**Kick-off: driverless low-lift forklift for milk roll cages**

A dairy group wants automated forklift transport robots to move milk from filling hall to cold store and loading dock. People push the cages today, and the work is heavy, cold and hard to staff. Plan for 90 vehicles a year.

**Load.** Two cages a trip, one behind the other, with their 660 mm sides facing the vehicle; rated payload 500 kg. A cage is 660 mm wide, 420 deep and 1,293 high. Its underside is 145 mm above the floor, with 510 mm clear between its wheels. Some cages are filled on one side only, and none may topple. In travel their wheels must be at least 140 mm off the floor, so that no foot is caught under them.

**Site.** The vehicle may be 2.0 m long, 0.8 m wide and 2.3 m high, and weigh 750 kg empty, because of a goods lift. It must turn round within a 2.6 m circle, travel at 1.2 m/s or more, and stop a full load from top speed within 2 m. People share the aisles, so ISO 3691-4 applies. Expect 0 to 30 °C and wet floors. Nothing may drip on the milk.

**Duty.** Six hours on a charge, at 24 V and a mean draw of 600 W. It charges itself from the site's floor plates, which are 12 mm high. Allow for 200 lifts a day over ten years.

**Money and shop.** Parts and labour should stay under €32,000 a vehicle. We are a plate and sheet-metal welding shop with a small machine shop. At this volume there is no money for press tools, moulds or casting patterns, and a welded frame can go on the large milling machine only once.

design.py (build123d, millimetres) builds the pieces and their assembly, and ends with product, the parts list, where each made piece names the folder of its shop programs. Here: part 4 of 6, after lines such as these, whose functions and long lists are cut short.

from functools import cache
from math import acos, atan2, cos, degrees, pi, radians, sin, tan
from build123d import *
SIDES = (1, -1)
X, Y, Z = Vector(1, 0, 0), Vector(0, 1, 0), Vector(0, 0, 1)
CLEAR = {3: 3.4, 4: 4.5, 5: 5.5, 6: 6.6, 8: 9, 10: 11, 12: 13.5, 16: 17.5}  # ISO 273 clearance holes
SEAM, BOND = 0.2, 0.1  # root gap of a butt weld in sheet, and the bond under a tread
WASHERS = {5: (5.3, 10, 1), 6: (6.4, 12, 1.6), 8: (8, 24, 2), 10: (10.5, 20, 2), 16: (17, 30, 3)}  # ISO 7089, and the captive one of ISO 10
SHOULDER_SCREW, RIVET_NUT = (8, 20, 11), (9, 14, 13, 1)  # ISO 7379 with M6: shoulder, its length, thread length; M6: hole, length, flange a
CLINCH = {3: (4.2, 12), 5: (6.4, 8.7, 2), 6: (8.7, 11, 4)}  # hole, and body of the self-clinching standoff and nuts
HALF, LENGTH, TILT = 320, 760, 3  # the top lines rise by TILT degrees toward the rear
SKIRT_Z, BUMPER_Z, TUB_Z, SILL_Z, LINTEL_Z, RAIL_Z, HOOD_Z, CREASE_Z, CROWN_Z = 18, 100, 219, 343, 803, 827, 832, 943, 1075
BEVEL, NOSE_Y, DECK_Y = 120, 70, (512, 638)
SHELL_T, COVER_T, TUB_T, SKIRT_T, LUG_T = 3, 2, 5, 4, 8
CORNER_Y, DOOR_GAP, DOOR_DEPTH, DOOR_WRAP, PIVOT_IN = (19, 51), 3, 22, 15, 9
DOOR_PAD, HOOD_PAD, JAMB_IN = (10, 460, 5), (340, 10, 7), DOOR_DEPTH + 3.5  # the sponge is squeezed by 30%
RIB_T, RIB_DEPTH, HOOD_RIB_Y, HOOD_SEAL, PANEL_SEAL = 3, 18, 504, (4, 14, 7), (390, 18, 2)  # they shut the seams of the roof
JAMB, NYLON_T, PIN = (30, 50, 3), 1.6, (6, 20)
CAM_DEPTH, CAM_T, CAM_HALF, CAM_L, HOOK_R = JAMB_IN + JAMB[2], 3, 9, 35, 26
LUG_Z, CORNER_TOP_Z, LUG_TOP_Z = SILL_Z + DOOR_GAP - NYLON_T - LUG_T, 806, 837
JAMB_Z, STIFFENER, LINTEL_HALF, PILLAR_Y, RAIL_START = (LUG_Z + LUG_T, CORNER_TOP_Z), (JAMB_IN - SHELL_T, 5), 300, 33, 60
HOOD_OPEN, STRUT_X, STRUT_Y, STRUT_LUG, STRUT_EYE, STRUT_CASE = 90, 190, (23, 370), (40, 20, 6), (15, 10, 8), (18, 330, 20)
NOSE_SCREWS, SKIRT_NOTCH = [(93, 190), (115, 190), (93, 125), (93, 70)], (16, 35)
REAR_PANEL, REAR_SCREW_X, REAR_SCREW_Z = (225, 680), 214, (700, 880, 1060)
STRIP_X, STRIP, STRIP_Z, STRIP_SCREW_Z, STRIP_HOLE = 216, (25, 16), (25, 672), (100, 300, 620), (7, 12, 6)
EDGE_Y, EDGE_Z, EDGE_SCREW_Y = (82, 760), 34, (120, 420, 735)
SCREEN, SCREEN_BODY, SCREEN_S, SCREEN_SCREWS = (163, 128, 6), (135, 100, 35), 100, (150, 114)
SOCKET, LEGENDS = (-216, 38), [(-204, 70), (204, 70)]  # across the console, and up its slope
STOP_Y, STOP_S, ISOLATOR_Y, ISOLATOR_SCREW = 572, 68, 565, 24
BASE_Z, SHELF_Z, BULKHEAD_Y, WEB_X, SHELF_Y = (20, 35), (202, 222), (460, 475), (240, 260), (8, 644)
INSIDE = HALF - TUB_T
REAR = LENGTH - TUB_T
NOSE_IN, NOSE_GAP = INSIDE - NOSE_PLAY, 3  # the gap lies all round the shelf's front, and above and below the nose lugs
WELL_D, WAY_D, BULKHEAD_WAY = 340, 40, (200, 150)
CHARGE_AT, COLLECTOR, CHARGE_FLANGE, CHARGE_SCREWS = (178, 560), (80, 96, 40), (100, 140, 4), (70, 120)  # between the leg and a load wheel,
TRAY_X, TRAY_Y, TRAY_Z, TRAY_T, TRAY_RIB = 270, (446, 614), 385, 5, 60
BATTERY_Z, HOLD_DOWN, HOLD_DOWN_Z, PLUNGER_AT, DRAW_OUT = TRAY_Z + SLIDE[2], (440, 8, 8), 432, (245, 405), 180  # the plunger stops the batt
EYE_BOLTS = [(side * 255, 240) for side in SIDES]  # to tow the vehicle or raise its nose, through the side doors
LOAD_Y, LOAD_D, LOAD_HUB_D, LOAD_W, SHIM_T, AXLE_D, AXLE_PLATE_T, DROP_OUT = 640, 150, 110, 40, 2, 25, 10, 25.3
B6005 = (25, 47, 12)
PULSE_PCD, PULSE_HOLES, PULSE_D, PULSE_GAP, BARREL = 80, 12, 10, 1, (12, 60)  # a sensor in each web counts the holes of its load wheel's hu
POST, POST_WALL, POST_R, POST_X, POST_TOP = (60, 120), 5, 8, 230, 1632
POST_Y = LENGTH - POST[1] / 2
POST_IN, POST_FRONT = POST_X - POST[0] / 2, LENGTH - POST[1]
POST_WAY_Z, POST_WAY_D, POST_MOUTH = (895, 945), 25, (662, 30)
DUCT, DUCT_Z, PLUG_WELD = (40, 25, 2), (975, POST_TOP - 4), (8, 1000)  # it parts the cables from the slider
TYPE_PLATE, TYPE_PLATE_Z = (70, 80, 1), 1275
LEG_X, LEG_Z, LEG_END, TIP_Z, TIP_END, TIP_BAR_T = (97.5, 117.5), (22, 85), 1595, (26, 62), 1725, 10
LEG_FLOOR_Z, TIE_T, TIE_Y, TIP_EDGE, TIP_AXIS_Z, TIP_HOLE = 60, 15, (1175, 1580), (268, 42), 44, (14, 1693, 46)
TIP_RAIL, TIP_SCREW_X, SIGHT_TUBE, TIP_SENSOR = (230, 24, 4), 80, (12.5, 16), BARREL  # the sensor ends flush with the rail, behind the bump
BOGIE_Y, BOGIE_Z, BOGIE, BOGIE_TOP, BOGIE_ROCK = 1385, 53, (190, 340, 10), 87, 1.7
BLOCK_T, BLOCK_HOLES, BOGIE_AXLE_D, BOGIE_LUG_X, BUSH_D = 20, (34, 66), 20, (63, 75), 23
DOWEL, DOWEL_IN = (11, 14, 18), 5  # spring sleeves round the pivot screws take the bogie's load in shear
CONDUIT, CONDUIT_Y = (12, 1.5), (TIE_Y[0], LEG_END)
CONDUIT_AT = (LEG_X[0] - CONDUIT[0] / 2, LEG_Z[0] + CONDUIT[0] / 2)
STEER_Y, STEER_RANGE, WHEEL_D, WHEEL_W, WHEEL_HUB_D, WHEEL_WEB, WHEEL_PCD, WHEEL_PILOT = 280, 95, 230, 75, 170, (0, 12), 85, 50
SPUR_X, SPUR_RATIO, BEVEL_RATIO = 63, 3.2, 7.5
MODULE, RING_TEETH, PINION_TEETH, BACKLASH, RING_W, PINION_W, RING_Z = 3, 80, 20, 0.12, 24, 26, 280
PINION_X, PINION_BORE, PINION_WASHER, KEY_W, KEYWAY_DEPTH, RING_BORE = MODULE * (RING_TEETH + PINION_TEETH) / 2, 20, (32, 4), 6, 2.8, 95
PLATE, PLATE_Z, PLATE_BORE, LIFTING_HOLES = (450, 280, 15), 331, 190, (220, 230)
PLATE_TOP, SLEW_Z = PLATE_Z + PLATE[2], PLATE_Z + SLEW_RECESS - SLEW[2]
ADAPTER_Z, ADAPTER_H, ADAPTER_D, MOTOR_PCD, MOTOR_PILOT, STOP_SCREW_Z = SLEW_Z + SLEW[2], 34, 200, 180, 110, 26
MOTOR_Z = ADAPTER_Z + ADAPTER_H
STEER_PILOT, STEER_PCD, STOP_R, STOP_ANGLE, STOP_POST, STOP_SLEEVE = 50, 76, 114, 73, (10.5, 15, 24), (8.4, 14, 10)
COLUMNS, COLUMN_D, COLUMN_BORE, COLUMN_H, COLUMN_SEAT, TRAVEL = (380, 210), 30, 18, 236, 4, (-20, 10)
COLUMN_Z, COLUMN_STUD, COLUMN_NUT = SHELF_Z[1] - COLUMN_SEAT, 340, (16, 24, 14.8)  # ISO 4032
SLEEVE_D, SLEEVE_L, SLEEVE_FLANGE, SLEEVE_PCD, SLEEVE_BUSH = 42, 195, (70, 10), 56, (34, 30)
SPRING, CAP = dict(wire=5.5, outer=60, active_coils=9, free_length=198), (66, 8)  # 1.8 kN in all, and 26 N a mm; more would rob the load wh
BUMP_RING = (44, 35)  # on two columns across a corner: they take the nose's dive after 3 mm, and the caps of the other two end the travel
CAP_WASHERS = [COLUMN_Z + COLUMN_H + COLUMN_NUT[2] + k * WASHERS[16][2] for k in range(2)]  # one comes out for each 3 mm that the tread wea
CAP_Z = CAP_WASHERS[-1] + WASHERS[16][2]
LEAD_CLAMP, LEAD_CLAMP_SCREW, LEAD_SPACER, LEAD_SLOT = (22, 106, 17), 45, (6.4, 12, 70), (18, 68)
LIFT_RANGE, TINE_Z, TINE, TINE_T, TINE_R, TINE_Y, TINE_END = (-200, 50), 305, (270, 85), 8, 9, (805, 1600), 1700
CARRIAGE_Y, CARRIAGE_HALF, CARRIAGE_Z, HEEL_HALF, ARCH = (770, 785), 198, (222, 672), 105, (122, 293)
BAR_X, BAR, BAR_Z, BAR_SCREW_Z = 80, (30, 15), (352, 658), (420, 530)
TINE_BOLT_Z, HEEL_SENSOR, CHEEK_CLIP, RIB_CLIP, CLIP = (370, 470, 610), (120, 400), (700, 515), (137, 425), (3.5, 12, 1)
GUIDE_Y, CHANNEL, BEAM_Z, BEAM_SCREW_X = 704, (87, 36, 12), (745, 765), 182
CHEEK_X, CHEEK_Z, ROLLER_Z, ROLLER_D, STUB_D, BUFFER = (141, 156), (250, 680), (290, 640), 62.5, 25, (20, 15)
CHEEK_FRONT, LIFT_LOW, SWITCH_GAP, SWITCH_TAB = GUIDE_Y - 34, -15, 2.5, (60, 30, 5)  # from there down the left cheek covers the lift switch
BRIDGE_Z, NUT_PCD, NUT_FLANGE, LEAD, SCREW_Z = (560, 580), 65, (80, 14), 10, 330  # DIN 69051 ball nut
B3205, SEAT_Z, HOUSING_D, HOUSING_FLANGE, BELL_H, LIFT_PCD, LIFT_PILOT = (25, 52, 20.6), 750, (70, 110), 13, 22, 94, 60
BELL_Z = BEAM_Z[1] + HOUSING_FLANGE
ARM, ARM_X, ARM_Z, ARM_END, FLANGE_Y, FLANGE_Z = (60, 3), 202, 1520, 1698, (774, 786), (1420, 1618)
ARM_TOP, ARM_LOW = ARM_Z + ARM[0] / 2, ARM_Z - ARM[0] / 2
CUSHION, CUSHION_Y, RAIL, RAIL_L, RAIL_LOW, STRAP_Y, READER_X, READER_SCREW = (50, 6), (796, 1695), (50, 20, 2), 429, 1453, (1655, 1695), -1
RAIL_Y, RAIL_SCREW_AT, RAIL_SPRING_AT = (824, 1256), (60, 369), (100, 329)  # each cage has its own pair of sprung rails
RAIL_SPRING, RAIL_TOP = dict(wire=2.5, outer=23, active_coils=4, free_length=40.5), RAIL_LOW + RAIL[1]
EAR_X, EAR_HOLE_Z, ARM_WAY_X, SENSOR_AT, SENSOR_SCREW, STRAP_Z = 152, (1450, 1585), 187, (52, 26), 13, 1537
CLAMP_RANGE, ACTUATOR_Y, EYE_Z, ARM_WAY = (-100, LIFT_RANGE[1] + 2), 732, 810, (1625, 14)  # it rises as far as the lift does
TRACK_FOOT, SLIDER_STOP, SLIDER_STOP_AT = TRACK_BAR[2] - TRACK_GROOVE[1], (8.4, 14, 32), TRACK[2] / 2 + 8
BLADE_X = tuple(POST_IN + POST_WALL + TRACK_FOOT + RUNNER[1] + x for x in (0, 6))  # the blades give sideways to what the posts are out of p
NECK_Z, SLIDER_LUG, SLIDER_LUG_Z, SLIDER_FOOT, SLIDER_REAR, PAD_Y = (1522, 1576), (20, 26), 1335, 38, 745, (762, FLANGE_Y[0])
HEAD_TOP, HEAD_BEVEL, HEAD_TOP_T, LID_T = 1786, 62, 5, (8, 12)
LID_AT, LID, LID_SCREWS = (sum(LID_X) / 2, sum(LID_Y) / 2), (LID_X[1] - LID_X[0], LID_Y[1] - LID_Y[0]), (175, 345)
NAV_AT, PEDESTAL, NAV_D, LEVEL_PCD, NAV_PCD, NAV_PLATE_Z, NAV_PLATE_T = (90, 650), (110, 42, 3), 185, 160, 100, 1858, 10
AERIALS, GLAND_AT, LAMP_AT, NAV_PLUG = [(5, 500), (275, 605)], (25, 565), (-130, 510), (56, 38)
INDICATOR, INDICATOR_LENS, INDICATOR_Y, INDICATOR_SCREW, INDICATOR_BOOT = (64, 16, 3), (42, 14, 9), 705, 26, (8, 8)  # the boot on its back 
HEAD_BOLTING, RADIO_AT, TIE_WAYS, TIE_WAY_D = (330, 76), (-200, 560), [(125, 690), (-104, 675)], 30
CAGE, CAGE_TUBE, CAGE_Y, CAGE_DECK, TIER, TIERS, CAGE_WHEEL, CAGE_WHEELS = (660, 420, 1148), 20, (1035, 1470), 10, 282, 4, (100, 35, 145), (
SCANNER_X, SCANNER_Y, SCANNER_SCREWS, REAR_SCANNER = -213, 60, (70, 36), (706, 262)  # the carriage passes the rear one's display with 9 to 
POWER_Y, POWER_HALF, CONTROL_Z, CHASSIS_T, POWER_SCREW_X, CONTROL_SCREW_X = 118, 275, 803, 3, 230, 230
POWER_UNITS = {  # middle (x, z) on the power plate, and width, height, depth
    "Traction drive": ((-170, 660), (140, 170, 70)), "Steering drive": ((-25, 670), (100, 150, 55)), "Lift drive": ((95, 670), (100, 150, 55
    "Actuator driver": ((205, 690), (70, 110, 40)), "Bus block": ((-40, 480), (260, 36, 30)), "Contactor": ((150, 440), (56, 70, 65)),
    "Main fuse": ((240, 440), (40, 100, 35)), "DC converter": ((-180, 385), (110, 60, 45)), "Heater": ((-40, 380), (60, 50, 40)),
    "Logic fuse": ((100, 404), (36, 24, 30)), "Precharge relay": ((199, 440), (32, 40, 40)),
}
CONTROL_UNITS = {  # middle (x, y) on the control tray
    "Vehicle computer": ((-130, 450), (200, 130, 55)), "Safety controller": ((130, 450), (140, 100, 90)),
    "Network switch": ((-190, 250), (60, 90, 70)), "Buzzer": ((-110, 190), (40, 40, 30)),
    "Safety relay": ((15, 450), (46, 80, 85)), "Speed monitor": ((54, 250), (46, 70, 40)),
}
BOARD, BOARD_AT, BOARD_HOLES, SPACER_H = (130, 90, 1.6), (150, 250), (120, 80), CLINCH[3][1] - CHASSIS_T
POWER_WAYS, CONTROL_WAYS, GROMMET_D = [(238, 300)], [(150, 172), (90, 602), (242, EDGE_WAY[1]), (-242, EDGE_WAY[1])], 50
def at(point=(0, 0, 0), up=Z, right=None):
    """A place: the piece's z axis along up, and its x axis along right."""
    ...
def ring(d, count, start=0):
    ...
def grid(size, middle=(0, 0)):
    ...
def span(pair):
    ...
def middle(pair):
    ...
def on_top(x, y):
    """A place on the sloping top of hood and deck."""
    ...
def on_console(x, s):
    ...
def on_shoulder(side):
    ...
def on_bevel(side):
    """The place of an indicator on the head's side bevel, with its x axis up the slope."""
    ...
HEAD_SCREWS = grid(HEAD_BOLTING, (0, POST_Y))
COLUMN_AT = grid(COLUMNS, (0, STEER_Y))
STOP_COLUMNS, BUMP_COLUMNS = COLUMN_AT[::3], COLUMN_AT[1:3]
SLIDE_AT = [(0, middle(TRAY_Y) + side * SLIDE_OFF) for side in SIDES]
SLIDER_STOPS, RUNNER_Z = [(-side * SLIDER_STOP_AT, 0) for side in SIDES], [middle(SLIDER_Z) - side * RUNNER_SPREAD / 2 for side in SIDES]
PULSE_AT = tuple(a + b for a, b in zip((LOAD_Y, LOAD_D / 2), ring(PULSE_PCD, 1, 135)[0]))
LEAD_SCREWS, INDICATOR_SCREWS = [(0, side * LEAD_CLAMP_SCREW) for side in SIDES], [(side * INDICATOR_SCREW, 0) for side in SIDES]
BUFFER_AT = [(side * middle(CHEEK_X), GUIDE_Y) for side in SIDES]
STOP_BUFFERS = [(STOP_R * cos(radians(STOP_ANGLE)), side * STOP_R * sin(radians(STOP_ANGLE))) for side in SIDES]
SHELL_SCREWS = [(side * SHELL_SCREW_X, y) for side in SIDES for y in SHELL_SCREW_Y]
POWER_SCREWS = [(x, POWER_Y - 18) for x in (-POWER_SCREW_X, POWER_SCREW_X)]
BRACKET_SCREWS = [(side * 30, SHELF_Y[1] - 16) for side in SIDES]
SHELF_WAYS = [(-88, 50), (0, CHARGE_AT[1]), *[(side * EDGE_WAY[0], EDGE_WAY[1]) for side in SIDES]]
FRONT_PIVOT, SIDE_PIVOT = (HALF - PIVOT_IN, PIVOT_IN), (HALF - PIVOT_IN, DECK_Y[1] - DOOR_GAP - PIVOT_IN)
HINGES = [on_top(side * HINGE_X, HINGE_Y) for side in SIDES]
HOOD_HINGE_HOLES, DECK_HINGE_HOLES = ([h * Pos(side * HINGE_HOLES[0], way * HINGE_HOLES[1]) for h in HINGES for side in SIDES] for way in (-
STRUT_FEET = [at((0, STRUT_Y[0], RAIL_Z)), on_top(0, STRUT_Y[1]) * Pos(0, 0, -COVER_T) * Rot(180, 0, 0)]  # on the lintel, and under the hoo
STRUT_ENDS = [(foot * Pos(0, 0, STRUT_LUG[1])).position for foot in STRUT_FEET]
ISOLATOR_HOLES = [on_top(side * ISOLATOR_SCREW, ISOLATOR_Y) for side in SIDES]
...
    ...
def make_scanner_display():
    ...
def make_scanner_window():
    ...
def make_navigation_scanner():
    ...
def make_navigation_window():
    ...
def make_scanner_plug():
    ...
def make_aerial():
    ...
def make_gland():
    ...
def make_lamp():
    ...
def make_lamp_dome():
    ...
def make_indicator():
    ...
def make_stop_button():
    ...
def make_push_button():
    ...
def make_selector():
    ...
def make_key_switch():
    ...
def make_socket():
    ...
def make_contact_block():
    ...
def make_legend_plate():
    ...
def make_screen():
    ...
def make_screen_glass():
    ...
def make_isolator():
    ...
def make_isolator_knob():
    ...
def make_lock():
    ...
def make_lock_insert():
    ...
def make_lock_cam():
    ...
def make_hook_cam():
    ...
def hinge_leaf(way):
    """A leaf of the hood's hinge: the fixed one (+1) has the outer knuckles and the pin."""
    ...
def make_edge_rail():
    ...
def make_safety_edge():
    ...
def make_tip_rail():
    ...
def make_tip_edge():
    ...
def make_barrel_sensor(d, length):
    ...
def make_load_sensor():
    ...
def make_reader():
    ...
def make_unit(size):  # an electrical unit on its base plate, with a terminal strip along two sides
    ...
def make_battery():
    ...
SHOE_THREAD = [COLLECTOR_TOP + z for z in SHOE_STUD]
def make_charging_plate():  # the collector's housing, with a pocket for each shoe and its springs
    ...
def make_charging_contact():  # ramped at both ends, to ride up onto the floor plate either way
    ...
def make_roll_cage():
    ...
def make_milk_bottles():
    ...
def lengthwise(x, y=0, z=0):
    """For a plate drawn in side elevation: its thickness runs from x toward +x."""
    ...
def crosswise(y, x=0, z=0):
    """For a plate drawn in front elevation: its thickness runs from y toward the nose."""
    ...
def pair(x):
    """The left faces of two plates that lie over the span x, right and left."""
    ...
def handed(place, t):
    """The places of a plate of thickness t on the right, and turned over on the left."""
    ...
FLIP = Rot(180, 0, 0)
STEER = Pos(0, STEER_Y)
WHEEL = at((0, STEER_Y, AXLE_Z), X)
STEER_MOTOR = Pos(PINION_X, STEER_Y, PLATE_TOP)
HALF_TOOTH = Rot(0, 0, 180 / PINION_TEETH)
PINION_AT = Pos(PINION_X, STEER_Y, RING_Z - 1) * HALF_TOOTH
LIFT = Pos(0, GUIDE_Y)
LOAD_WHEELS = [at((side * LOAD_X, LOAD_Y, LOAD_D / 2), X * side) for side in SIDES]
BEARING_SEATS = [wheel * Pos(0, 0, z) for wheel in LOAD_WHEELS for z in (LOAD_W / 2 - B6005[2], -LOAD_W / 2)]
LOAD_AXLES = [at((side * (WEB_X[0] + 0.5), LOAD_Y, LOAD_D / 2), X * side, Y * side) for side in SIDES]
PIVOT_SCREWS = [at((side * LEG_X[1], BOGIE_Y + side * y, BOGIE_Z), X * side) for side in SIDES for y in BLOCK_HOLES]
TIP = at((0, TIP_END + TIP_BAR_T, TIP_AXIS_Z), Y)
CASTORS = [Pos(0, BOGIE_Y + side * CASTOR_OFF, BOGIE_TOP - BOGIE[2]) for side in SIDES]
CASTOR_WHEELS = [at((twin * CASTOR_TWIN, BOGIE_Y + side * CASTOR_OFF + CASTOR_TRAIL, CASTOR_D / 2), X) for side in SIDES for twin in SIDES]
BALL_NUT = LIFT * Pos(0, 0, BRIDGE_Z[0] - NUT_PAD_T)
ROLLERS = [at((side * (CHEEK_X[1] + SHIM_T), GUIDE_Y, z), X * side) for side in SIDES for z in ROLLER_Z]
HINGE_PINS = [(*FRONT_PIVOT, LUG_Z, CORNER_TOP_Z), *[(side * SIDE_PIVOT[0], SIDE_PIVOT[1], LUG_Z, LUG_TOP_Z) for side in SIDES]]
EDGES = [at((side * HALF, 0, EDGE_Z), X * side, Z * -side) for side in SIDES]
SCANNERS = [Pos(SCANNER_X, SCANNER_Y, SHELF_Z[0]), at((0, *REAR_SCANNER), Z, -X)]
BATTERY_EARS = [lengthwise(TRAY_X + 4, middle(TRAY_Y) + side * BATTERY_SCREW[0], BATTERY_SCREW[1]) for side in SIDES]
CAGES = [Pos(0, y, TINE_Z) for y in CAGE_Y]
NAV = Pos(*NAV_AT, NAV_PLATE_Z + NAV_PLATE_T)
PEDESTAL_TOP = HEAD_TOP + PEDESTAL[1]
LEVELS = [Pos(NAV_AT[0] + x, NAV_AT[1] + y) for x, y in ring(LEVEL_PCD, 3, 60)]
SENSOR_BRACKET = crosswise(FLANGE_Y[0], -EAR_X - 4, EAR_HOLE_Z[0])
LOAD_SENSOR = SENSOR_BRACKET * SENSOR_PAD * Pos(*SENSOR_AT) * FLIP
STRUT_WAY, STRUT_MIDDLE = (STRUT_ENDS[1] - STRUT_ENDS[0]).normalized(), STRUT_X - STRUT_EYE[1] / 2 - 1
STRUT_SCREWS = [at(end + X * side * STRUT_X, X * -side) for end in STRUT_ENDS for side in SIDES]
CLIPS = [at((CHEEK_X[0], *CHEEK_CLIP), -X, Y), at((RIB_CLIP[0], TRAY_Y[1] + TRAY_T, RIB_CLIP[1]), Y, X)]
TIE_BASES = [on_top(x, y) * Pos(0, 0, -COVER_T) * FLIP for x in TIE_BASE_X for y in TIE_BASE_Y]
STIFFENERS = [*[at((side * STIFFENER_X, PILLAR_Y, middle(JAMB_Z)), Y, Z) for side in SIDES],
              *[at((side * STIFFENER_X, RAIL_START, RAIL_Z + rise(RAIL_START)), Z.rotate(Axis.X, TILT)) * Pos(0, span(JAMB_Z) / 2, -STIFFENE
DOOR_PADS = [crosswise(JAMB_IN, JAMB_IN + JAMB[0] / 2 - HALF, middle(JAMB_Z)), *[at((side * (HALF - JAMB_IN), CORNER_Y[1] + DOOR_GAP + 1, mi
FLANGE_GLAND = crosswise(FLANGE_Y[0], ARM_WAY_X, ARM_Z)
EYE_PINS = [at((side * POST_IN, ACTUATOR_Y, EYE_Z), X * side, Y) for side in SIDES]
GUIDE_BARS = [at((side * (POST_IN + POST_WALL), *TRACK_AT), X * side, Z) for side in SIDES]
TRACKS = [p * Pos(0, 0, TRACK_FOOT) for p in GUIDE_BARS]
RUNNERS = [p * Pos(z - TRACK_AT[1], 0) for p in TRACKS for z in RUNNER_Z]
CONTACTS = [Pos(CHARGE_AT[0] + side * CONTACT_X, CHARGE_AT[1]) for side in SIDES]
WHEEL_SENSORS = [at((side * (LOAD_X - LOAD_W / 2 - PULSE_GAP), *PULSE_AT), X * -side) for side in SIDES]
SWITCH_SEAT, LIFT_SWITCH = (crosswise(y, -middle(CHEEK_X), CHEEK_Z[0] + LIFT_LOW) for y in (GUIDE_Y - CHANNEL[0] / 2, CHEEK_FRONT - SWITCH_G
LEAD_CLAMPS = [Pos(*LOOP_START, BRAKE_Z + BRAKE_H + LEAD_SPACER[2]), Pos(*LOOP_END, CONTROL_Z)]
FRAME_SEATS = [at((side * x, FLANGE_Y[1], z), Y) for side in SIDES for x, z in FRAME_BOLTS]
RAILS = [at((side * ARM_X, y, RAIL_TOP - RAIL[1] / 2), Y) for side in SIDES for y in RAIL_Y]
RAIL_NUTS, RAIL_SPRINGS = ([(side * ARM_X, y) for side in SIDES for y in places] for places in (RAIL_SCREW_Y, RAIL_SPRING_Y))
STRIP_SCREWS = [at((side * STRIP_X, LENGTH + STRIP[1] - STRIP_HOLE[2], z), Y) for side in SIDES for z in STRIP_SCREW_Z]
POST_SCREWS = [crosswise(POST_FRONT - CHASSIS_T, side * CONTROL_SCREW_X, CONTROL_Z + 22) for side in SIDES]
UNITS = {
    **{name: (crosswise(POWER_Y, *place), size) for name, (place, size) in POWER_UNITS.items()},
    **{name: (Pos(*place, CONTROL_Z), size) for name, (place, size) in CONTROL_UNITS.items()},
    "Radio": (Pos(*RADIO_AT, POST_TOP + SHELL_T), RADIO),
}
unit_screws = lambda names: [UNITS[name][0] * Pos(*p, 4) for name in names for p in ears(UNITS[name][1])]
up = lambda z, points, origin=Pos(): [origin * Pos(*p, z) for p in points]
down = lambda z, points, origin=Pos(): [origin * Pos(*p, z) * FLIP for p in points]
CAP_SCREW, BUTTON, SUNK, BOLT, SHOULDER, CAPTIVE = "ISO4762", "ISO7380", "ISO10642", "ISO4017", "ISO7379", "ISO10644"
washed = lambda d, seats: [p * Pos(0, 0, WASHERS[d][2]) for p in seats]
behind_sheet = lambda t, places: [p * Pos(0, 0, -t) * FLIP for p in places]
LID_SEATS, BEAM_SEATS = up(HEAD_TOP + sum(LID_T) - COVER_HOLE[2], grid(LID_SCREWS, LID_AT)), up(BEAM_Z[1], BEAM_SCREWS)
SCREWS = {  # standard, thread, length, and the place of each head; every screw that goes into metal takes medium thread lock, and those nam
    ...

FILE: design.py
    "Frame bolt": (BOLT, 10, 25, washed(10, FRAME_SEATS)),
    "Thread-locked rail screw": (SHOULDER, 6, SHOULDER_SCREW[2], down(ARM_LOW - RIVET_NUT[3], RAIL_NUTS)),
    "Thread-locked ear screw": (CAP_SCREW, 6, 16, [SENSOR_BRACKET * Pos(0, 0, SKIRT_T)]),
    "Sensor screw": (CAP_SCREW, 4, 35, up(30, [(0, side * SENSOR_SCREW) for side in SIDES], LOAD_SENSOR)),
    "Reader screw": (CAP_SCREW, 5, 16, down(STRAP_Z - 11, [(READER_X + side * READER_SCREW, middle(STRAP_Y)) for side in SIDES])),
    "Front scanner screw": (CAP_SCREW, 5, 30, up(span(SHELF_Z), grid(SCANNER_SCREWS, (0, -8)), SCANNERS[0])),
    "Rear scanner screw": (CAP_SCREW, 5, 12, up(SKIRT_T, grid(SCANNER_SCREWS, (0, -8)), SCANNERS[1])),
    "Bracket screw": (CAP_SCREW, 6, 16, up(SHELF_Z[1] + SKIRT_T, BRACKET_SCREWS)),
    "Plate screw": (CAP_SCREW, 6, 16, up(SHELF_Z[1] + CHASSIS_T, POWER_SCREWS)),
    "Tray screw": (CAP_SCREW, 6, 12, [crosswise(POWER_Y, *p) for p in TRAY_SCREWS]),
    "Post screw": (CAP_SCREW, 5, 10, washed(5, POST_SCREWS)),
    "Power unit screw": (CAP_SCREW, 5, 10, unit_screws(POWER_UNITS)),
    "Control unit screw": (CAP_SCREW, 5, 10, unit_screws(CONTROL_UNITS)),
    "Board screw": (CAP_SCREW, 3, 6, up(CONTROL_Z + SPACER_H + BOARD[2], grid(BOARD_HOLES, BOARD_AT))),
    "Battery screw": (CAP_SCREW, 6, 16, washed(6, BATTERY_EARS)),
    "Shell screw": (CAPTIVE, 8, 18, up(SHELF_Z[1] + SHELL_T, SHELL_SCREWS)),
    "Nose screw": (BUTTON, 6, 16, [at((side * HALF, *p), X * side) for side in SIDES for p in NOSE_SCREWS]),
    "Panel screw": (BUTTON, 5, 8, [at((side * REAR_SCREW_X, LENGTH + SHELL_T, z), Y) for side in SIDES for z in REAR_SCREW_Z]),
    "Thread-locked strip screw": (CAP_SCREW, 5, 16, washed(5, STRIP_SCREWS)),
    "Edge screw": (SUNK, 4, 8, [edge * Pos(0, y, 4) for edge in EDGES for y in EDGE_SCREW_Y]),
    "Isolator screw": (BUTTON, 5, 16, ISOLATOR_HOLES),
    "Deck hinge screw": (SUNK, 5, 10, [p * Pos(0, 0, 4) for p in DECK_HINGE_HOLES]),
    "Hood hinge screw": (SUNK, 5, 10, [p * Pos(0, 0, 4) for p in HOOD_HINGE_HOLES]),
    "Thread-locked screen screw": (CAP_SCREW, 4, 6, behind_sheet(COVER_T, SCREEN_HOLES)),
    "Thread-locked cam screw": (BUTTON, 5, 8, behind_sheet(CAM_DEPTH + CAM_T, LOCKS)),
    "Head screw": (SUNK, 6, 16, down(POST_TOP - LUG_T, HEAD_SCREWS)),
    "Lid screw": (CAP_SCREW, 5, 20, washed(5, LID_SEATS)),
    "Indicator screw": (BUTTON, 3, 8, [p for side in SIDES for p in up(INDICATOR[2], INDICATOR_SCREWS, on_bevel(side))]),
    "Navigation screw": (CAP_SCREW, 5, 16, down(-NAV_PLATE_T, ring(NAV_PCD, 3), NAV)),
}


def each(piece, places):
    return [place * piece for place in places]


def screws(name):
    return each(make_screw(*SCREWS[name][:3]), SCREWS[name][3])


def unit(name):
    return UNITS[name][0] * make_unit(UNITS[name][1])


if __name__ == "__main__":
    assembly = Compound(children=[
        Pos(0, 0, BASE_Z[0]) * make_base_plate(),  # Base plate-1
        Pos(0, 0, SHELF_Z[0]) * make_shelf(),  # Shelf-1
        crosswise(BULKHEAD_Y[1]) * make_bulkhead(),  # Bulkhead-1
        *each(make_wheel_web(), map(lengthwise, pair(WEB_X))),  # Wheel web
        *each(make_axle_plate(), [lengthwise(x, LOAD_Y, LOAD_D / 2) for x in pair((INSIDE - AXLE_PLATE_T, INSIDE))]),  # Axle plate
        Location() * make_right_side_plate(),  # Right side plate-1
        Location() * make_left_side_plate(),  # Left side plate-1
        *each(make_tub_back(), handed(crosswise(LENGTH), TUB_T)),  # Tub back
        *each(make_tub_lug(), handed(crosswise(REAR), LUG_T)),  # Tub lug
        *screws("Tub screw"),  # Tub screw
        *each(make_eye_bolt(), up(SHELF_Z[1], EYE_BOLTS)),  # Eye bolt
        Pos(POST_X, POST_Y) * make_right_post(),  # Right post-1
        Pos(-POST_X, POST_Y) * make_left_post(),  # Left post-1
        *each(make_cable_duct(), [Pos(side * POST_X, POST_FRONT + POST_WALL + DUCT[1] / 2, DUCT_Z[0]) for side in SIDES]),  # Cable duct
        at((POST_IN, POST_Y, TYPE_PLATE_Z), -X) * strip(*TYPE_PLATE),  # Type plate-1
        Pos(0, 0, POST_TOP - LUG_T) * make_portal_tie(),  # Portal tie-1
        *each(make_lift_channel(), [at((side * POST_IN, GUIDE_Y, BASE_Z[1]), Z, Y * side) for side in SIDES]),  # Lift channel
        SWITCH_SEAT * make_switch_tab(),  # Switch tab-1
        LIFT_SWITCH * make_barrel_sensor(*BARREL),  # Lift switch-1
        *each(make_barrel_sensor(*BARREL), WHEEL_SENSORS),  # Wheel sensor
        *each(make_nut(12, 17, 4), [*[at((side * WEB_X[0], *PULSE_AT), X * -side) for side in SIDES], SWITCH_SEAT * Pos(0, 0, SWITCH_TAB[2])]),  # Sensor nut
        *each(make_grommet(WAY_D, span(BULKHEAD_Y)), [crosswise(BULKHEAD_Y[0], side * BULKHEAD_WAY[0], BULKHEAD_WAY[1]) for side in SIDES]),  # Bulkhead grommet
        Location() * make_battery_tray(),  # Battery tray-1
        *each(make_tray_rib(), [crosswise(y) for y in (TRAY_Y[0], TRAY_Y[1] + TRAY_T)]),  # Tray rib
        *each(make_hold_down_rail(), up(HOLD_DOWN_Z, [(0, TRAY_Y[0] + HOLD_DOWN[1] / 2), (0, TRAY_Y[1] - HOLD_DOWN[1] / 2)])),  # Hold-down rail
        *each(make_slide_strip(), up(TRAY_Z, SLIDE_AT)),  # Slide strip
        *screws("Slide screw"),  # Slide screw
        crosswise(TRAY_Y[0] - TRAY_T, *PLUNGER_AT) * make_index_plunger(),  # Index plunger-1
        *each(make_clinch_nut(6), behind_sheet(4 + TRAY_T, BATTERY_EARS)),  # Battery nut
        lengthwise(LEG_X[0]) * make_right_leg_bar(),  # Right leg bar-1
        lengthwise(-LEG_X[1]) * make_left_leg_bar(),  # Left leg bar-1
        at((CONDUIT_AT[0], CONDUIT_Y[0], CONDUIT_AT[1]), Y) * make_leg_conduit(),  # Leg conduit-1
        Pos(0, 0, LEG_FLOOR_Z) * make_leg_floor(),  # Leg floor-1
        *each(make_leg_tie(), [crosswise(y + TIE_T) for y in TIE_Y]),  # Leg tie
        Pos(0, 0, TIP_Z[1] - TUB_T) * make_tip_plate(),  # Tip plate-1
        crosswise(TIP_END + TIP_BAR_T) * make_tip_bar(),  # Tip bar-1
        TIP * make_tip_rail(),  # Tip rail-1
        TIP * make_tip_edge(),  # Tip safety edge-1
        TIP * Pos(0, 0, TIP_RAIL[2]) * tube(*SIGHT_TUBE, TIP_EDGE[1] - TIP_RAIL[2]),  # Sight tube-1
        TIP * Pos(0, 0, TIP_RAIL[2] - TIP_SENSOR[1]) * make_barrel_sensor(*TIP_SENSOR),  # Tip sensor-1
        crosswise(TIP_END, 0, TIP_AXIS_Z) * make_nut(12, 17, 4),  # Tip sensor nut-1
        *screws("Tip screw"),  # Tip screw
        Pos(*CHARGE_AT) * make_charging_plate(),  # Charging plate-1
        *each(make_charging_contact(), CONTACTS),  # Charging contact
        *each(make_nut(8, 13, 6.8), [p * Pos(0, 0, SHOE_THREAD[0]) for p in CONTACTS]),  # Contact nut
        *screws("Contact screw"),  # Contact screw
        *each(make_load_hub(), LOAD_WHEELS),  # Load hub
        *each(make_tyre(LOAD_D, LOAD_HUB_D + BOND, LOAD_W), LOAD_WHEELS),  # Load tyre
        *each(tube(32.4, *B6005[1:]), BEARING_SEATS),  # Wheel bearing outer
        *each(tube(B6005[0], 32, B6005[2]), BEARING_SEATS),  # Wheel bearing inner
        *each(make_spacer_tube(), [p * Pos(0, 0, B6005[2] - LOAD_W / 2) for p in LOAD_WHEELS]),  # Spacer tube
        *each(tube(AXLE_D + 0.1, 32, SHIM_T), [p * Pos(0, 0, z) for p in LOAD_WHEELS for z in (LOAD_W / 2, -LOAD_W / 2 - SHIM_T)]),  # Shim ring
        *each(make_load_axle(), LOAD_AXLES),  # Load axle
        *screws("Thread-locked axle screw"),  # Thread-locked axle screw
        *each(make_axle_keeper(), [lengthwise(x, LOAD_Y, LOAD_D / 2) for x in pair((INSIDE - AXLE_PLATE_T, INSIDE))]),  # Axle keeper
        *screws("Thread-locked keeper screw"),  # Thread-locked keeper screw
        Pos(0, BOGIE_Y, BOGIE_TOP) * make_bogie_plate(),  # Bogie plate-1
        *each(make_bogie_lug(), [lengthwise(x, BOGIE_Y, BOGIE_Z) for x in pair(BOGIE_LUG_X)]),  # Bogie lug
        *each(make_bogie_bush(), [at((side * BOGIE_LUG_X[1], BOGIE_Y, BOGIE_Z), X * -side) for side in SIDES]),  # Bogie bush
        lengthwise(0.4 - LEG_X[0], BOGIE_Y, BOGIE_Z) * make_bogie_axle(),  # Bogie axle-1
        *each(make_pivot_block(), [at((side * (LEG_X[0] - BLOCK_T), BOGIE_Y, BOGIE_Z), X * side, Y * side) for side in SIDES]),  # Pivot block
        *each(tube(DOWEL[0], DOWEL[1] + 0.08, DOWEL[2]), [p * Pos(0, 0, -span(LEG_X) - DOWEL_IN) for p in PIVOT_SCREWS]),  # Pivot sleeve
        *screws("Pivot screw"),  # Pivot screw
        *each(make_castor_plate(), CASTORS),  # Castor plate
        *each(make_castor_fork(), CASTORS),  # Castor fork
        *each(make_castor_wheel(), CASTOR_WHEELS),  # Castor wheel
        *screws("Castor screw"),  # Castor screw
        *each(make_column(), up(COLUMN_Z, COLUMN_AT)),  # Column
        *each(revolved([(0, -COLUMN_STUD), (16, -COLUMN_STUD), (16, 0), (0, 0)]), up(SHELF_Z[0] + COLUMN_STUD, COLUMN_AT)),  # Column stud
        *each(make_nut(*COLUMN_NUT), [p for z in (COLUMN_Z + COLUMN_H, CAP_Z + CAP[1]) for p in up(z, COLUMN_AT)]),  # Column nut
        *each(tube(*WASHERS[16]), [p for z in CAP_WASHERS for p in up(z, COLUMN_AT)]),  # Cap washer
        *each(make_guide_sleeve(), up(SLEEVE_Z, COLUMN_AT)),  # Guide sleeve
        *each(tube(COLUMN_D + 0.06, SLEEVE_BUSH[0] + 0.05, SLEEVE_BUSH[1]), [Pos(*p, SLEEVE_Z + z) for p in COLUMN_AT for z in (0, SLEEVE_L - SLEEVE_BUSH[1])]),  # Sleeve bush
        *screws("Sleeve screw"),  # Sleeve screw
        *each(tube(COLUMN_D - 1, *BUMP_RING), up(CAP_Z - BUMP_RING[1], BUMP_COLUMNS)),  # Bump ring
        *each(make_drive_spring(), up(PLATE_TOP, COLUMN_AT)),  # Drive spring
        *each(make_spring_cap(), up(CAP_Z, BUMP_COLUMNS)),  # Spring cap
        *each(make_stop_cap(), up(CAP_Z, STOP_COLUMNS)),  # Stop cap
        STEER * Pos(0, 0, PLATE_Z) * make_drive_plate(),  # Drive plate-1
        STEER * Pos(0, 0, SLEW_Z) * make_slewing_outer(),  # Slewing ring outer-1
        STEER * Pos(0, 0, SLEW_Z) * make_slewing_inner(),  # Slewing ring inner-1
        *screws("Race screw"),  # Race screw
        STEER * Pos(0, 0, RING_Z) * make_ring_gear(),  # Ring gear-1
        STEER * Pos(0, 0, ADAPTER_Z) * make_motor_adapter(),  # Motor adapter-1
        *screws("Swivel bolt"),  # Swivel bolt
        *screws("Stop screw"),  # Stop screw
        at((-ADAPTER_D / 2, STEER_Y, ADAPTER_Z + STOP_SCREW_Z), -X) * tube(*STOP_SLEEVE),  # Stop sleeve-1
        *each(tube(*STOP_POST), up(PLATE_TOP, STOP_BUFFERS, STEER)),  # Buffer sleeve
        *each(tube(STOP_POST[1], 24, STOP_POST[2] - 2), up(PLATE_TOP + 1, STOP_BUFFERS, STEER)),  # Steering buffer
        *screws("Buffer screw"),  # Buffer screw
        STEER * make_gear_guard(),  # Gear guard-1
        *screws("Thread-locked guard screw"),  # Thread-locked guard screw
        STEER * make_gear_housing(),  # Gear housing-1
        STEER * make_gear_input(),  # Gear input-1
        STEER * Pos(SPUR_X, 0) * make_gear_layshaft(),  # Gear layshaft-1
        WHEEL * make_wheel_shaft(),  # Wheel shaft-1
        *each(tube(30.05, 62, 17), [WHEEL * Pos(0, 0, z) for z in (38, 103)]),  # Taper roller bearing
        WHEEL * Pos(0, 0, 29) * tube(30.05, 62, 7),  # Shaft seal-1
        WHEEL * make_wheel_hub(),  # Wheel hub-1
        WHEEL * make_tyre(WHEEL_D, WHEEL_HUB_D + BOND, WHEEL_W),  # Drive tyre-1
        *screws("Thread-locked wheel bolt"),  # Thread-locked wheel bolt
        STEER * Pos(0, 0, MOTOR_Z) * make_traction_motor(),  # Traction motor-1
        STEER * Pos(0, 0, MOTOR_Z) * make_traction_rotor(),  # Traction rotor-1
        STEER * Pos(0, 0, BRAKE_Z) * make_traction_brake(),  # Traction brake-1
        STEER * Pos(0, 0, BRAKE_Z + BRAKE_H) * tube(10.1, 58, 35),  # Traction encoder-1
        *each(tube(*LEAD_SPACER), up(BRAKE_Z + BRAKE_H, BRAKE_HOLES, STEER)),  # Clamp spacer
        *each(make_lead_clamp(), LEAD_CLAMPS),  # Lead clamp
        *screws("Motor clamp screw"),  # Motor clamp screw
        *screws("Tray clamp screw"),  # Tray clamp screw
        *screws("Motor screw"),  # Motor screw
        STEER_MOTOR * make_steering_gearmotor(),  # Steering gearmotor-1
        STEER_MOTOR * HALF_TOOTH * make_steering_output(),  # Steering output-1
        *screws("Steering screw"),  # Steering screw
        PINION_AT * make_pinion(),  # Pinion-1
        PINION_AT * revolved([(13.6, 0), (PINION_WASHER[0], 0), PINION_WASHER, (CLEAR[6], PINION_WASHER[1]), (CLEAR[6], 3.5)]),  # Pinion washer-1
        *screws("Thread-locked pinion screw"),  # Thread-locked pinion screw
        crosswise(CARRIAGE_Y[1]) * make_carriage_plate(),  # Carriage plate-1
        *each(make_cheek(), map(lengthwise, pair(CHEEK_X))),  # Cheek
        LIFT * Pos(0, 0, BRIDGE_Z[0]) * make_nut_bridge(),  # Nut bridge-1
        *each(make_roller_stub(), ROLLERS),  # Roller stub
        *each(tube(42.05, ROLLER_D, 20), [p * Pos(0, 0, 7) for p in ROLLERS]),  # Lift roller
        *each(tube(STUB_D + 0.1, 42, SHIM_T), behind_sheet(0, ROLLERS)),  # Roller shim
        *each(tube(13, 37, 8), behind_sheet(SHIM_T + span(CHEEK_X), ROLLERS)),  # Roller washer
        *screws("Thread-locked roller screw"),  # Thread-locked roller screw
        crosswise(TINE_Y[0]) * make_heel_plate(),  # Heel plate-1
        Location() * make_tine(),  # Tine-1
        Location() * make_tine_tip(),  # Tine tip-1
        *screws("Tine bolt"),  # Tine bolt
        *screws("Root bolt"),  # Root bolt
        *each(make_buffer_bar(), [Pos(side * BAR_X, TINE_Y[0] + BAR[1] / 2) for side in SIDES]),  # Buffer bar
        *screws("Bar screw"),  # Bar screw
        crosswise(CARRIAGE_Y[1] + 1, *HEEL_SENSOR) * make_barrel_sensor(18, 40),  # Heel sensor-1
        crosswise(CARRIAGE_Y[0], *HEEL_SENSOR) * make_nut(18, 24, 4),  # Heel sensor nut-1
        *each(make_cable_clip(), CLIPS),  # Cable clip
        *screws("Thread-locked clip screw"),  # Thread-locked clip screw
        BALL_NUT * make_ball_nut(),  # Ball nut-1
        BALL_NUT * make_nut_pad(),  # Nut pad-1
        LIFT * make_ball_screw(),  # Ball screw-1
        *screws("Thread-locked nut screw"),  # Thread-locked nut screw

        Pos(0, 0, BEAM_Z[0]) * make_lift_beam(),  # Lift beam-1
        *each(tube(*WASHERS[6]), BEAM_SEATS),  # Beam washer
        *screws("Beam screw"),  # Beam screw
        *each(make_buffer(), [*up(BASE_Z[1], BUFFER_AT), *down(BEAM_Z[0], BUFFER_AT)]),  # Lift buffer
        LIFT * Pos(0, 0, BEAM_Z[1]) * make_bearing_housing(),  # Bearing housing-1
        LIFT * Pos(0, 0, SEAT_Z) * tube(35.4, *B3205[1:]),  # Thrust bearing outer-1
        LIFT * Pos(0, 0, SEAT_Z) * tube(B3205[0], 35, B3205[2]),  # Thrust bearing inner-1
        LIFT * Pos(0, 0, SEAT_Z + B3205[2]) * revolved([(25, 0), (32, 0), (38, 2), (38, 7), (25, 7)]),  # Lock nut-1
        LIFT * Pos(0, 0, BELL_Z) * make_motor_bell(),  # Motor bell-1
        LIFT * Pos(0, 0, BELL_Z + BELL_H) * make_lift_gearmotor(),  # Lift gearmotor-1
        LIFT * Pos(0, 0, BELL_Z + BELL_H) * make_lift_output(),  # Lift output-1
        *screws("Lift bolt"),  # Lift bolt
        *each(make_actuator_case(), [Pos(side * POST_X, ACTUATOR_Y, EYE_Z) for side in SIDES]),  # Actuator case
        *each(make_actuator_rod(), [Pos(side * POST_X, ACTUATOR_Y, SLIDER_LUG_Z) for side in SIDES]),  # Actuator rod
        *each(make_clevis_pin(), EYE_PINS),  # Eye pin
        *each(tube(10.1, 16, 1), [p * Pos(0, 0, POST[0]) for p in EYE_PINS]),  # Eye shim
        *each(make_e_clip(), [p * Pos(0, 0, POST[0] + 1) for p in EYE_PINS]),  # Eye clip
        *each(make_guide_bar(), GUIDE_BARS),  # Guide bar
        *screws("Guide screw"),  # Guide screw
        *each(make_guide_rail(), TRACKS),  # Guide rail
        *screws("Guide rail screw"),  # Guide rail screw
        *each(make_guide_carriage(), RUNNERS),  # Guide carriage
        *screws("Guide carriage screw"),  # Guide carriage screw
        *each(tube(*SLIDER_STOP), [p for track in TRACKS for p in up(0, SLIDER_STOPS, track)]),  # Slider stop
        *screws("Slider stop screw"),  # Slider stop screw
        *each(make_slider_blade(), map(lengthwise, pair(BLADE_X))),  # Slider blade
        *each(make_slider_lug(), handed(Pos(0, 0, SLIDER_LUG_Z), SLIDER_LUG[0])),  # Slider lug
        *each(make_slider_pad(), handed(crosswise(PAD_Y[1]), span(PAD_Y))),  # Slider pad
        *each(make_arm_flange(), handed(crosswise(FLANGE_Y[1]), span(FLANGE_Y))),  # Arm flange
        *each(tube(*WASHERS[10]), FRAME_SEATS),  # Frame washer
        *screws("Frame bolt"),  # Frame bolt
        *each(make_arm(), [at((side * ARM_X, FLANGE_Y[1], ARM_Z), Y) for side in SIDES]),  # Arm
        Location() * make_yoke(),  # Yoke-1
        Pos(0, 0, STRAP_Z) * make_reader_strap(),  # Reader strap-1
        Pos(READER_X, middle(STRAP_Y), STRAP_Z) * make_reader(),  # Tag reader-1
        *screws("Reader screw"),  # Reader screw
        *each(make_cushion(), [Pos(side * ARM_X, 0, ARM_LOW - CUSHION[1]) for side in SIDES]),  # Cushion
        *each(make_rivet_nut(), up(ARM_LOW, RAIL_NUTS)),  # Rail nut
        *each(make_pressure_rail(), RAILS),  # Pressure rail
        *each(make_rail_lip(), [Pos(side * ARM_X, RAIL_Y[1] + RAIL_L, RAIL_TOP) for side in SIDES]),  # Rail lip
        *each(make_rail_spring(), up(RAIL_LOW + RAIL[2], RAIL_SPRINGS)),  # Rail spring
        *screws("Thread-locked rail screw"),  # Thread-locked rail screw
        SENSOR_BRACKET * make_sensor_bracket(),  # Sensor bracket-1
        *screws("Thread-locked ear screw"),  # Thread-locked ear screw
        LOAD_SENSOR * make_load_sensor(),  # Load sensor-1
        *screws("Sensor screw"),  # Sensor screw
        Location() * make_bumper(),  # Bumper-1
        Location() * make_skirt(),  # Skirt-1
        *each(make_nose_lug(), map(lengthwise, pair((NOSE_IN - LUG_T, NOSE_IN)))),  # Nose lug
        *each(make_nose_shim(), map(lengthwise, pair((NOSE_IN, INSIDE)))),  # Nose shim
        *screws("Nose screw"),  # Nose screw
        *each(make_edge_rail(), EDGES),  # Edge rail
        *each(make_safety_edge(), EDGES),  # Safety edge
        *screws("Edge screw"),  # Edge screw
        *each(make_safety_scanner(), SCANNERS),  # Safety scanner
        *each(make_scanner_window(), SCANNERS),  # Safety scanner window
        *each(make_scanner_display(), [p * crosswise(-52, 0, -58) for p in SCANNERS]),  # Safety scanner display
        *screws("Front scanner screw"),  # Front scanner screw
        Location() * make_scanner_bracket(),  # Scanner bracket-1
        *screws("Rear scanner screw"),  # Rear scanner screw
        *screws("Bracket screw"),  # Bracket screw
        Location() * make_front_frame(),  # Front frame-1
        Location() * make_lintel(),  # Lintel-1
        Location() * make_deck(),  # Deck-1
        crosswise(DECK_Y[0] + RIB_T) * make_deck_rib(),  # Deck rib-1
        crosswise(DECK_Y[0]) * arch(DECK_Y[0], HOOD_SEAL[:2], HOOD_SEAL[2]),  # Hood seal-1
        on_top(0, DECK_Y[1]) * Pos(0, 0, -SHELL_T - PANEL_SEAL[2]) * strip(*PANEL_SEAL),  # Panel seal-1
        Location() * make_right_side_panel(),  # Right side panel-1
        Location() * make_left_side_panel(),  # Left side panel-1
        *each(make_corner_plate(), [at((side * FRONT_PIVOT[0], PIVOT_IN, z), Z, way) for side, way in zip(SIDES, (Y, X)) for z in (LUG_Z, CORNER_TOP_Z)]),  # Corner plate
        *each(make_hinge_lug(), [at((side * SIDE_PIVOT[0], SIDE_PIVOT[1], z), Z, X * -side) for side in SIDES for z in (LUG_Z, LUG_TOP_Z)]),  # Hinge lug
        *each(make_jamb(), [at((HALF - JAMB_IN, JAMB_IN, JAMB_Z[1]), -Z, -X), Pos(JAMB_IN - HALF, JAMB_IN, JAMB_Z[0])]),  # Jamb
        *each(make_stiffener(), STIFFENERS),  # Stiffener
        Pos(0, SHELL_T + STIFFENER[0] / 2, RAIL_Z - STIFFENER[1]) * make_lintel_stiffener(),  # Lintel stiffener-1
        *each(make_strut_lug(), [foot * lengthwise(x) for foot in STRUT_FEET for x in pair((STRUT_X, STRUT_X + STRUT_LUG[2]))]),  # Strut lug
        lengthwise(-TUB_T / 2) * make_hood_keeper(),  # Hood keeper-1
        Pos(0, HOOD_PAD[1] / 2, RAIL_Z) * strip(*HOOD_PAD),  # Hood pad-1
        *each(strip(*DOOR_PAD), DOOR_PADS),  # Door pad
        *screws("Shell screw"),  # Shell screw
        Location() * make_rear_panel(),  # Rear panel-1
        *screws("Panel screw"),  # Panel screw
        *each(make_rubbing_strip(), [Pos(side * STRIP_X, LENGTH + STRIP[1] / 2) for side in SIDES]),  # Rubbing strip
        *each(tube(*WASHERS[5]), STRIP_SCREWS),  # Strip washer
        *screws("Thread-locked strip screw"),  # Thread-locked strip screw
        Location() * make_front_door(),  # Front door-1
        Location() * make_right_door(),  # Right door-1
        Location() * make_left_door(),  # Left door-1
        *each(make_grooved_pin(), [place for x, y, low, high in HINGE_PINS for place in (Pos(x, y, low), Pos(x, y, high + LUG_T) * FLIP)]),  # Hinge pin
        *each(tube(6.4, 12, NYLON_T), [Pos(x, y, low + LUG_T) for x, y, low, high in HINGE_PINS]),  # Hinge washer
        *each(make_lock(), LOCKS),  # Lock
        *each(make_lock_insert(), LOCKS),  # Lock insert
        *each(make_nut(22, 27, 5), [p * Pos(0, 0, -COVER_T - 5) for p in LOCKS]),  # Lock ring nut
        *each(make_lock_cam(), [p * Pos(0, 0, -CAM_DEPTH - CAM_T) for p in LOCKS[:-1]]),  # Lock cam
        LOCKS[-1] * Pos(0, 0, -CAM_DEPTH - CAM_T) * make_hook_cam(),  # Hook cam-1
        *screws("Thread-locked cam screw"),  # Thread-locked cam screw
        Location() * make_hood(),  # Hood-1
        crosswise(HOOD_RIB_Y + RIB_T) * make_hood_rib(),  # Hood rib-1
        *each(hinge_leaf(1), HINGES),  # Fixed hinge leaf
        *each(hinge_leaf(-1), HINGES),  # Moving hinge leaf
        *screws("Deck hinge screw"),  # Deck hinge screw
        *screws("Hood hinge screw"),  # Hood hinge screw
        *each(make_clinch_nut(5), [*behind_sheet(COVER_T, HOOD_HINGE_HOLES), *behind_sheet(SHELL_T, DECK_HINGE_HOLES)]),  # Hinge nut
        *each(make_strut_rod(), [at(STRUT_ENDS[0] + X * side * STRUT_MIDDLE, STRUT_WAY) for side in SIDES]),  # Gas spring rod
        *each(make_strut_case(), [at(STRUT_ENDS[1] + X * side * STRUT_MIDDLE, -STRUT_WAY) for side in SIDES]),  # Gas spring case
        *each(make_shoulder_screw(), STRUT_SCREWS),  # Thread-locked strut screw
        *each(make_tie_base(), TIE_BASES),  # Cable tie base
        on_console(0, SCREEN_S) * make_screen(),  # Screen-1
        on_console(0, SCREEN_S) * make_screen_glass(),  # Screen glass-1
        *screws("Thread-locked screen screw"),  # Thread-locked screen screw
        *each(make_selector(), CONSOLE_SWITCHES[:2]),  # Selector switch
        *each(make_key_switch(), CONSOLE_SWITCHES[2:4]),  # Key switch
        CONSOLE_SWITCHES[4] * make_push_button(),  # Start button-1
        *each(make_push_button(), [CONSOLE_SWITCHES[5], YOKE_SWITCHES[1] * Rot(0, 0, 180)]),  # Reset button
        *each(make_stop_button(), [*map(on_shoulder, SIDES), YOKE_SWITCHES[0]]),  # Emergency stop button
        *each(make_contact_block(), [*[p * Pos(0, 0, -COVER_T) for p in (*CONSOLE_SWITCHES, *YOKE_SWITCHES[:2])], *[on_shoulder(side) * Pos(0, 0, -SHELL_T) for side in SIDES]]),  # Contact block
        *each(make_legend_plate(), [*[on_console(*p) for p in LEGENDS], YOKE_SWITCHES[2]]),  # Legend plate
        on_console(*SOCKET) * make_socket(),  # Service socket-1
        *each(make_nut(22, 27, 5), [on_console(*SOCKET) * Pos(0, 0, -COVER_T - 5), Pos(*LAMP_AT, POST_TOP + SHELL_T)]),  # Ring nut
        on_top(0, ISOLATOR_Y) * Pos(0, 0, -SHELL_T) * make_isolator(),  # Isolator-1
        on_top(0, ISOLATOR_Y) * Pos(0, 0, 34 - SHELL_T) * make_isolator_knob(),  # Isolator knob-1
        *screws("Isolator screw"),  # Isolator screw
        Location() * make_head_box(),  # Head box-1
        Pos(0, 0, HEAD_TOP - HEAD_TOP_T) * make_head_top(),  # Head top-1
        *each(make_clinch_nut(6), up(POST_TOP + SHELL_T, HEAD_SCREWS)),  # Head nut
        *screws("Head screw"),  # Head screw
        Pos(*LID_AT, HEAD_TOP) * make_head_lid(),  # Head lid-1
        Pos(*LID_AT, HEAD_TOP + LID_T[0]) * make_head_cover(),  # Head cover-1
        *each(tube(*WASHERS[5]), LID_SEATS),  # Lid washer
        *screws("Lid screw"),  # Lid screw
        Pos(*NAV_AT, HEAD_TOP) * make_pedestal(),  # Pedestal-1
        Pos(*NAV_AT, PEDESTAL_TOP) * make_pedestal_flange(),  # Pedestal flange-1
        Pos(*NAV_AT, NAV_PLATE_Z) * make_levelling_plate(),  # Levelling plate-1
        *each(revolved([(0, -50), (6, -50), (6, 0), (0, 0)]), [p * Pos(0, 0, NAV_PLATE_Z + NAV_PLATE_T - 0.5) for p in LEVELS]),  # Levelling stud
        *each(make_nut(6, 10, 5.2), [p * Pos(0, 0, z) for z in (NAV_PLATE_Z - 5.2, PEDESTAL_TOP + HEAD_TOP_T, PEDESTAL_TOP - 5.2) for p in LEVELS]),  # Levelling nut
        NAV * make_navigation_scanner(),  # Navigation scanner-1
        NAV * make_navigation_window(),  # Navigation scanner window-1
        NAV * lengthwise(NAV_PLUG[0], 0, NAV_PLUG[1]) * make_scanner_plug(),  # Scanner plug-1
        *screws("Navigation screw"),  # Navigation screw
        *each(make_aerial(), up(HEAD_TOP, AERIALS)),  # Aerial
        *each(make_gland(), [Pos(*GLAND_AT, HEAD_TOP), *up(POST_TOP + SHELL_T, TIE_WAYS), FLANGE_GLAND]),  # Cable gland
        *each(make_nut(16, 20, 5), up(POST_TOP - 5, TIE_WAYS)),  # Gland nut
        Pos(*LAMP_AT, POST_TOP) * FLIP * make_lamp(),  # Signal lamp-1
        Pos(*LAMP_AT, POST_TOP) * FLIP * make_lamp_dome(),  # Signal lamp dome-1
        *each(make_indicator(), map(on_bevel, SIDES)),  # Side indicator
        *screws("Indicator screw"),  # Indicator screw
        unit("Radio"),  # Radio-1
        *each(revolved([(0, 0), (5, 0), (5, 12), (0, 12)]), up(POST_TOP, RADIO_STUDS)),  # Radio stud
        *each(make_nut(5, 8, 4.7), unit_screws(["Radio"])),  # Radio nut
        Location() * make_power_plate(),  # Power plate-1
        *screws("Plate screw"),  # Plate screw
        unit("Traction drive"),  # Traction drive-1
        unit("Steering drive"),  # Steering drive-1
        unit("Lift drive"),  # Lift drive-1
        unit("Actuator driver"),  # Actuator driver-1
        unit("Bus block"),  # Bus block-1
        unit("Contactor"),  # Contactor-1
        unit("Main fuse"),  # Main fuse-1
        unit("DC converter"),  # DC converter-1
        unit("Heater"),  # Heater-1
        unit("Logic fuse"),  # Logic fuse-1
        unit("Precharge relay"),  # Precharge relay-1
        *each(make_clinch_nut(5), behind_sheet(4 + CHASSIS_T, unit_screws([*POWER_UNITS, *CONTROL_UNITS]))),  # Unit nut
        *screws("Power unit screw"),  # Power unit screw
        Location() * make_control_tray(),  # Control tray-1
        *each(make_clinch_nut(6), [*behind_sheet(2 * CHASSIS_T, SCREWS["Tray screw"][3]), *down(-CHASSIS_T, LEAD_SCREWS, LEAD_CLAMPS[1])]),  # Tray nut
        *screws("Tray screw"),  # Tray screw
        *each(tube(*WASHERS[5]), POST_SCREWS),  # Post washer
        *screws("Post screw"),  # Post screw
        unit("Vehicle computer"),  # Vehicle computer-1
        unit("Safety controller"),  # Safety controller-1
        unit("Network switch"),  # Network switch-1
        unit("Buzzer"),  # Buzzer-1
        unit("Safety relay"),  # Safety relay-1
        unit("Speed monitor"),  # Speed monitor-1
        *screws("Control unit screw"),  # Control unit screw
        *each(tube(3, *CLINCH[3]), up(CONTROL_Z - CHASSIS_T, grid(BOARD_HOLES, BOARD_AT))),  # Board standoff
        Pos(*BOARD_AT, CONTROL_Z + SPACER_H) * make_output_board(),  # Output board-1
        *screws("Board screw"),  # Board screw
        *each(make_grommet(POST_WAY_D, POST_WALL), [crosswise(POST_FRONT, side * POST_X, z) for side in SIDES for z in POST_WAY_Z]),  # Post grommet
        Pos(ARM_WAY_X, ARM_WAY[0], ARM_TOP) * make_grommet(ARM_WAY[1], ARM[1]),  # Arm grommet-1
        *each(make_grommet(POST_MOUTH[1], SHELL_T), up(POST_TOP + SHELL_T, POST_MOUTHS)),  # Head grommet
        *each(make_grommet(WAY_D, span(SHELF_Z)), up(SHELF_Z[1], SHELF_WAYS)),  # Shelf grommet
        *each(make_grommet(GROMMET_D, CHASSIS_T), [*[crosswise(POWER_Y, *p) for p in POWER_WAYS], *up(CONTROL_Z, CONTROL_WAYS)]),  # Grommet
        Pos(0, middle(TRAY_Y), BATTERY_Z) * make_battery(),  # Battery-1
        *each(tube(*WASHERS[6]), BATTERY_EARS),  # Battery washer
        *screws("Battery screw"),  # Battery screw
        *each(make_roll_cage(), CAGES),  # Roll cage
        *each(tube(12, *CAGE_WHEEL[:2]), [p * lengthwise(x - CAGE_WHEEL[1] / 2, y, CAGE_WHEEL[0] / 2 - CAGE_WHEEL[2]) for p in CAGES for x, y in grid(CAGE_WHEELS)]),  # Cage wheel
        *each(make_milk_bottles(), [p * Pos(0, 0, CAGE_DECK + k * TIER) for p in CAGES for k in range(TIERS)]),  # Milk bottles
    ])

    def thread(d, pitch, start, end, male=False):
        return {"male": male, "d": d, "pitch": pitch, "from": list(start), "to": list(end)}

    def tapped(d, z, points=((0, 0),), pitch=None, male=False):
        return [thread(d, pitch or {3: 0.5, 4: 0.7, 5: 0.8, 6: 1, 8: 1.25, 10: 1.5, 12: 1.75}[d], (*p, z[0]), (*p, z[1]), male) for p in points]

    def bought(name, finish, grams, material="steel", threads=None, **more):
        return {"bought": name, "finish": finish, "material": material, "grams": grams, **({"threads": threads} if threads else {}), **more}

    BLACK, GREY, RED, DARK, RUBBER = "black plastic", "light grey plastic", "#c0281e plastic", "dark grey paint", "black rubber"
    SHANK, COLLAR = tapped(22, (0, -16), pitch=1.5, male=True), tapped(22, (0, 5), pitch=1.5)
    GEAR_UNIT = "spur and bevel wheel gearbox 24:1, 250 N m, oil bath, with taper roller bearings 30206 and lip seal"
    TRACTION = "brushless traction motor 24 V 1500 W 3000 rpm 4.8 N m with adjustable spring brake 10 N m set to 5, latching hand release and two-channel encoder"
    STEERING = "servo gearmotor 24 V 300 W 3000 rpm with planetary gearbox 70:1 and two-channel absolute encoder"
    LIFTING = "servo gearmotor 24 V 600 W, 14 N m at 375 rpm, with planetary gearbox, holding brake and absolute encoder"
    ACTUATOR = "ball screw linear actuator 24 V 60 W 400 N 70 mm/s, stroke 160, with holding brake, Hall encoder and end switches"
    SLEWING, BALL_SCREW, THRUST = "sealed crossed-roller slewing bearing RU178, 115 x 240 x 28", "ball screw 32 x 10 with flange nut DIN 69051", "double-row angular contact ball bearing 3205 2RS"
    CASTOR, ROLLER, HINGE, LOCK = "low twin-wheel swivel castor 65 mm, crowned polyurethane treads on ball bearings, 400 kg", "combined radial and thrust roller bearing 62.5", "butt hinge 60 x 54", "quarter-turn lock with friction seal"
    SAFETY, NAVIGATION, PANEL, CHARGING = "safety laser scanner 24 V 6 W, 270 degrees", "laser navigation scanner 24 V 12 W, 360 degrees", "touch screen 5.7 inch 24 V 6 W", "sprung charging collector 2 x 200 A, stroke 8, 60 N a shoe"
    GAS_SPRING, STOP_BUSH = "gas spring 8/18, 150 N, 604 long, stroke 250, with eyes", "rubber-metal bush 10 x 24 x 24"
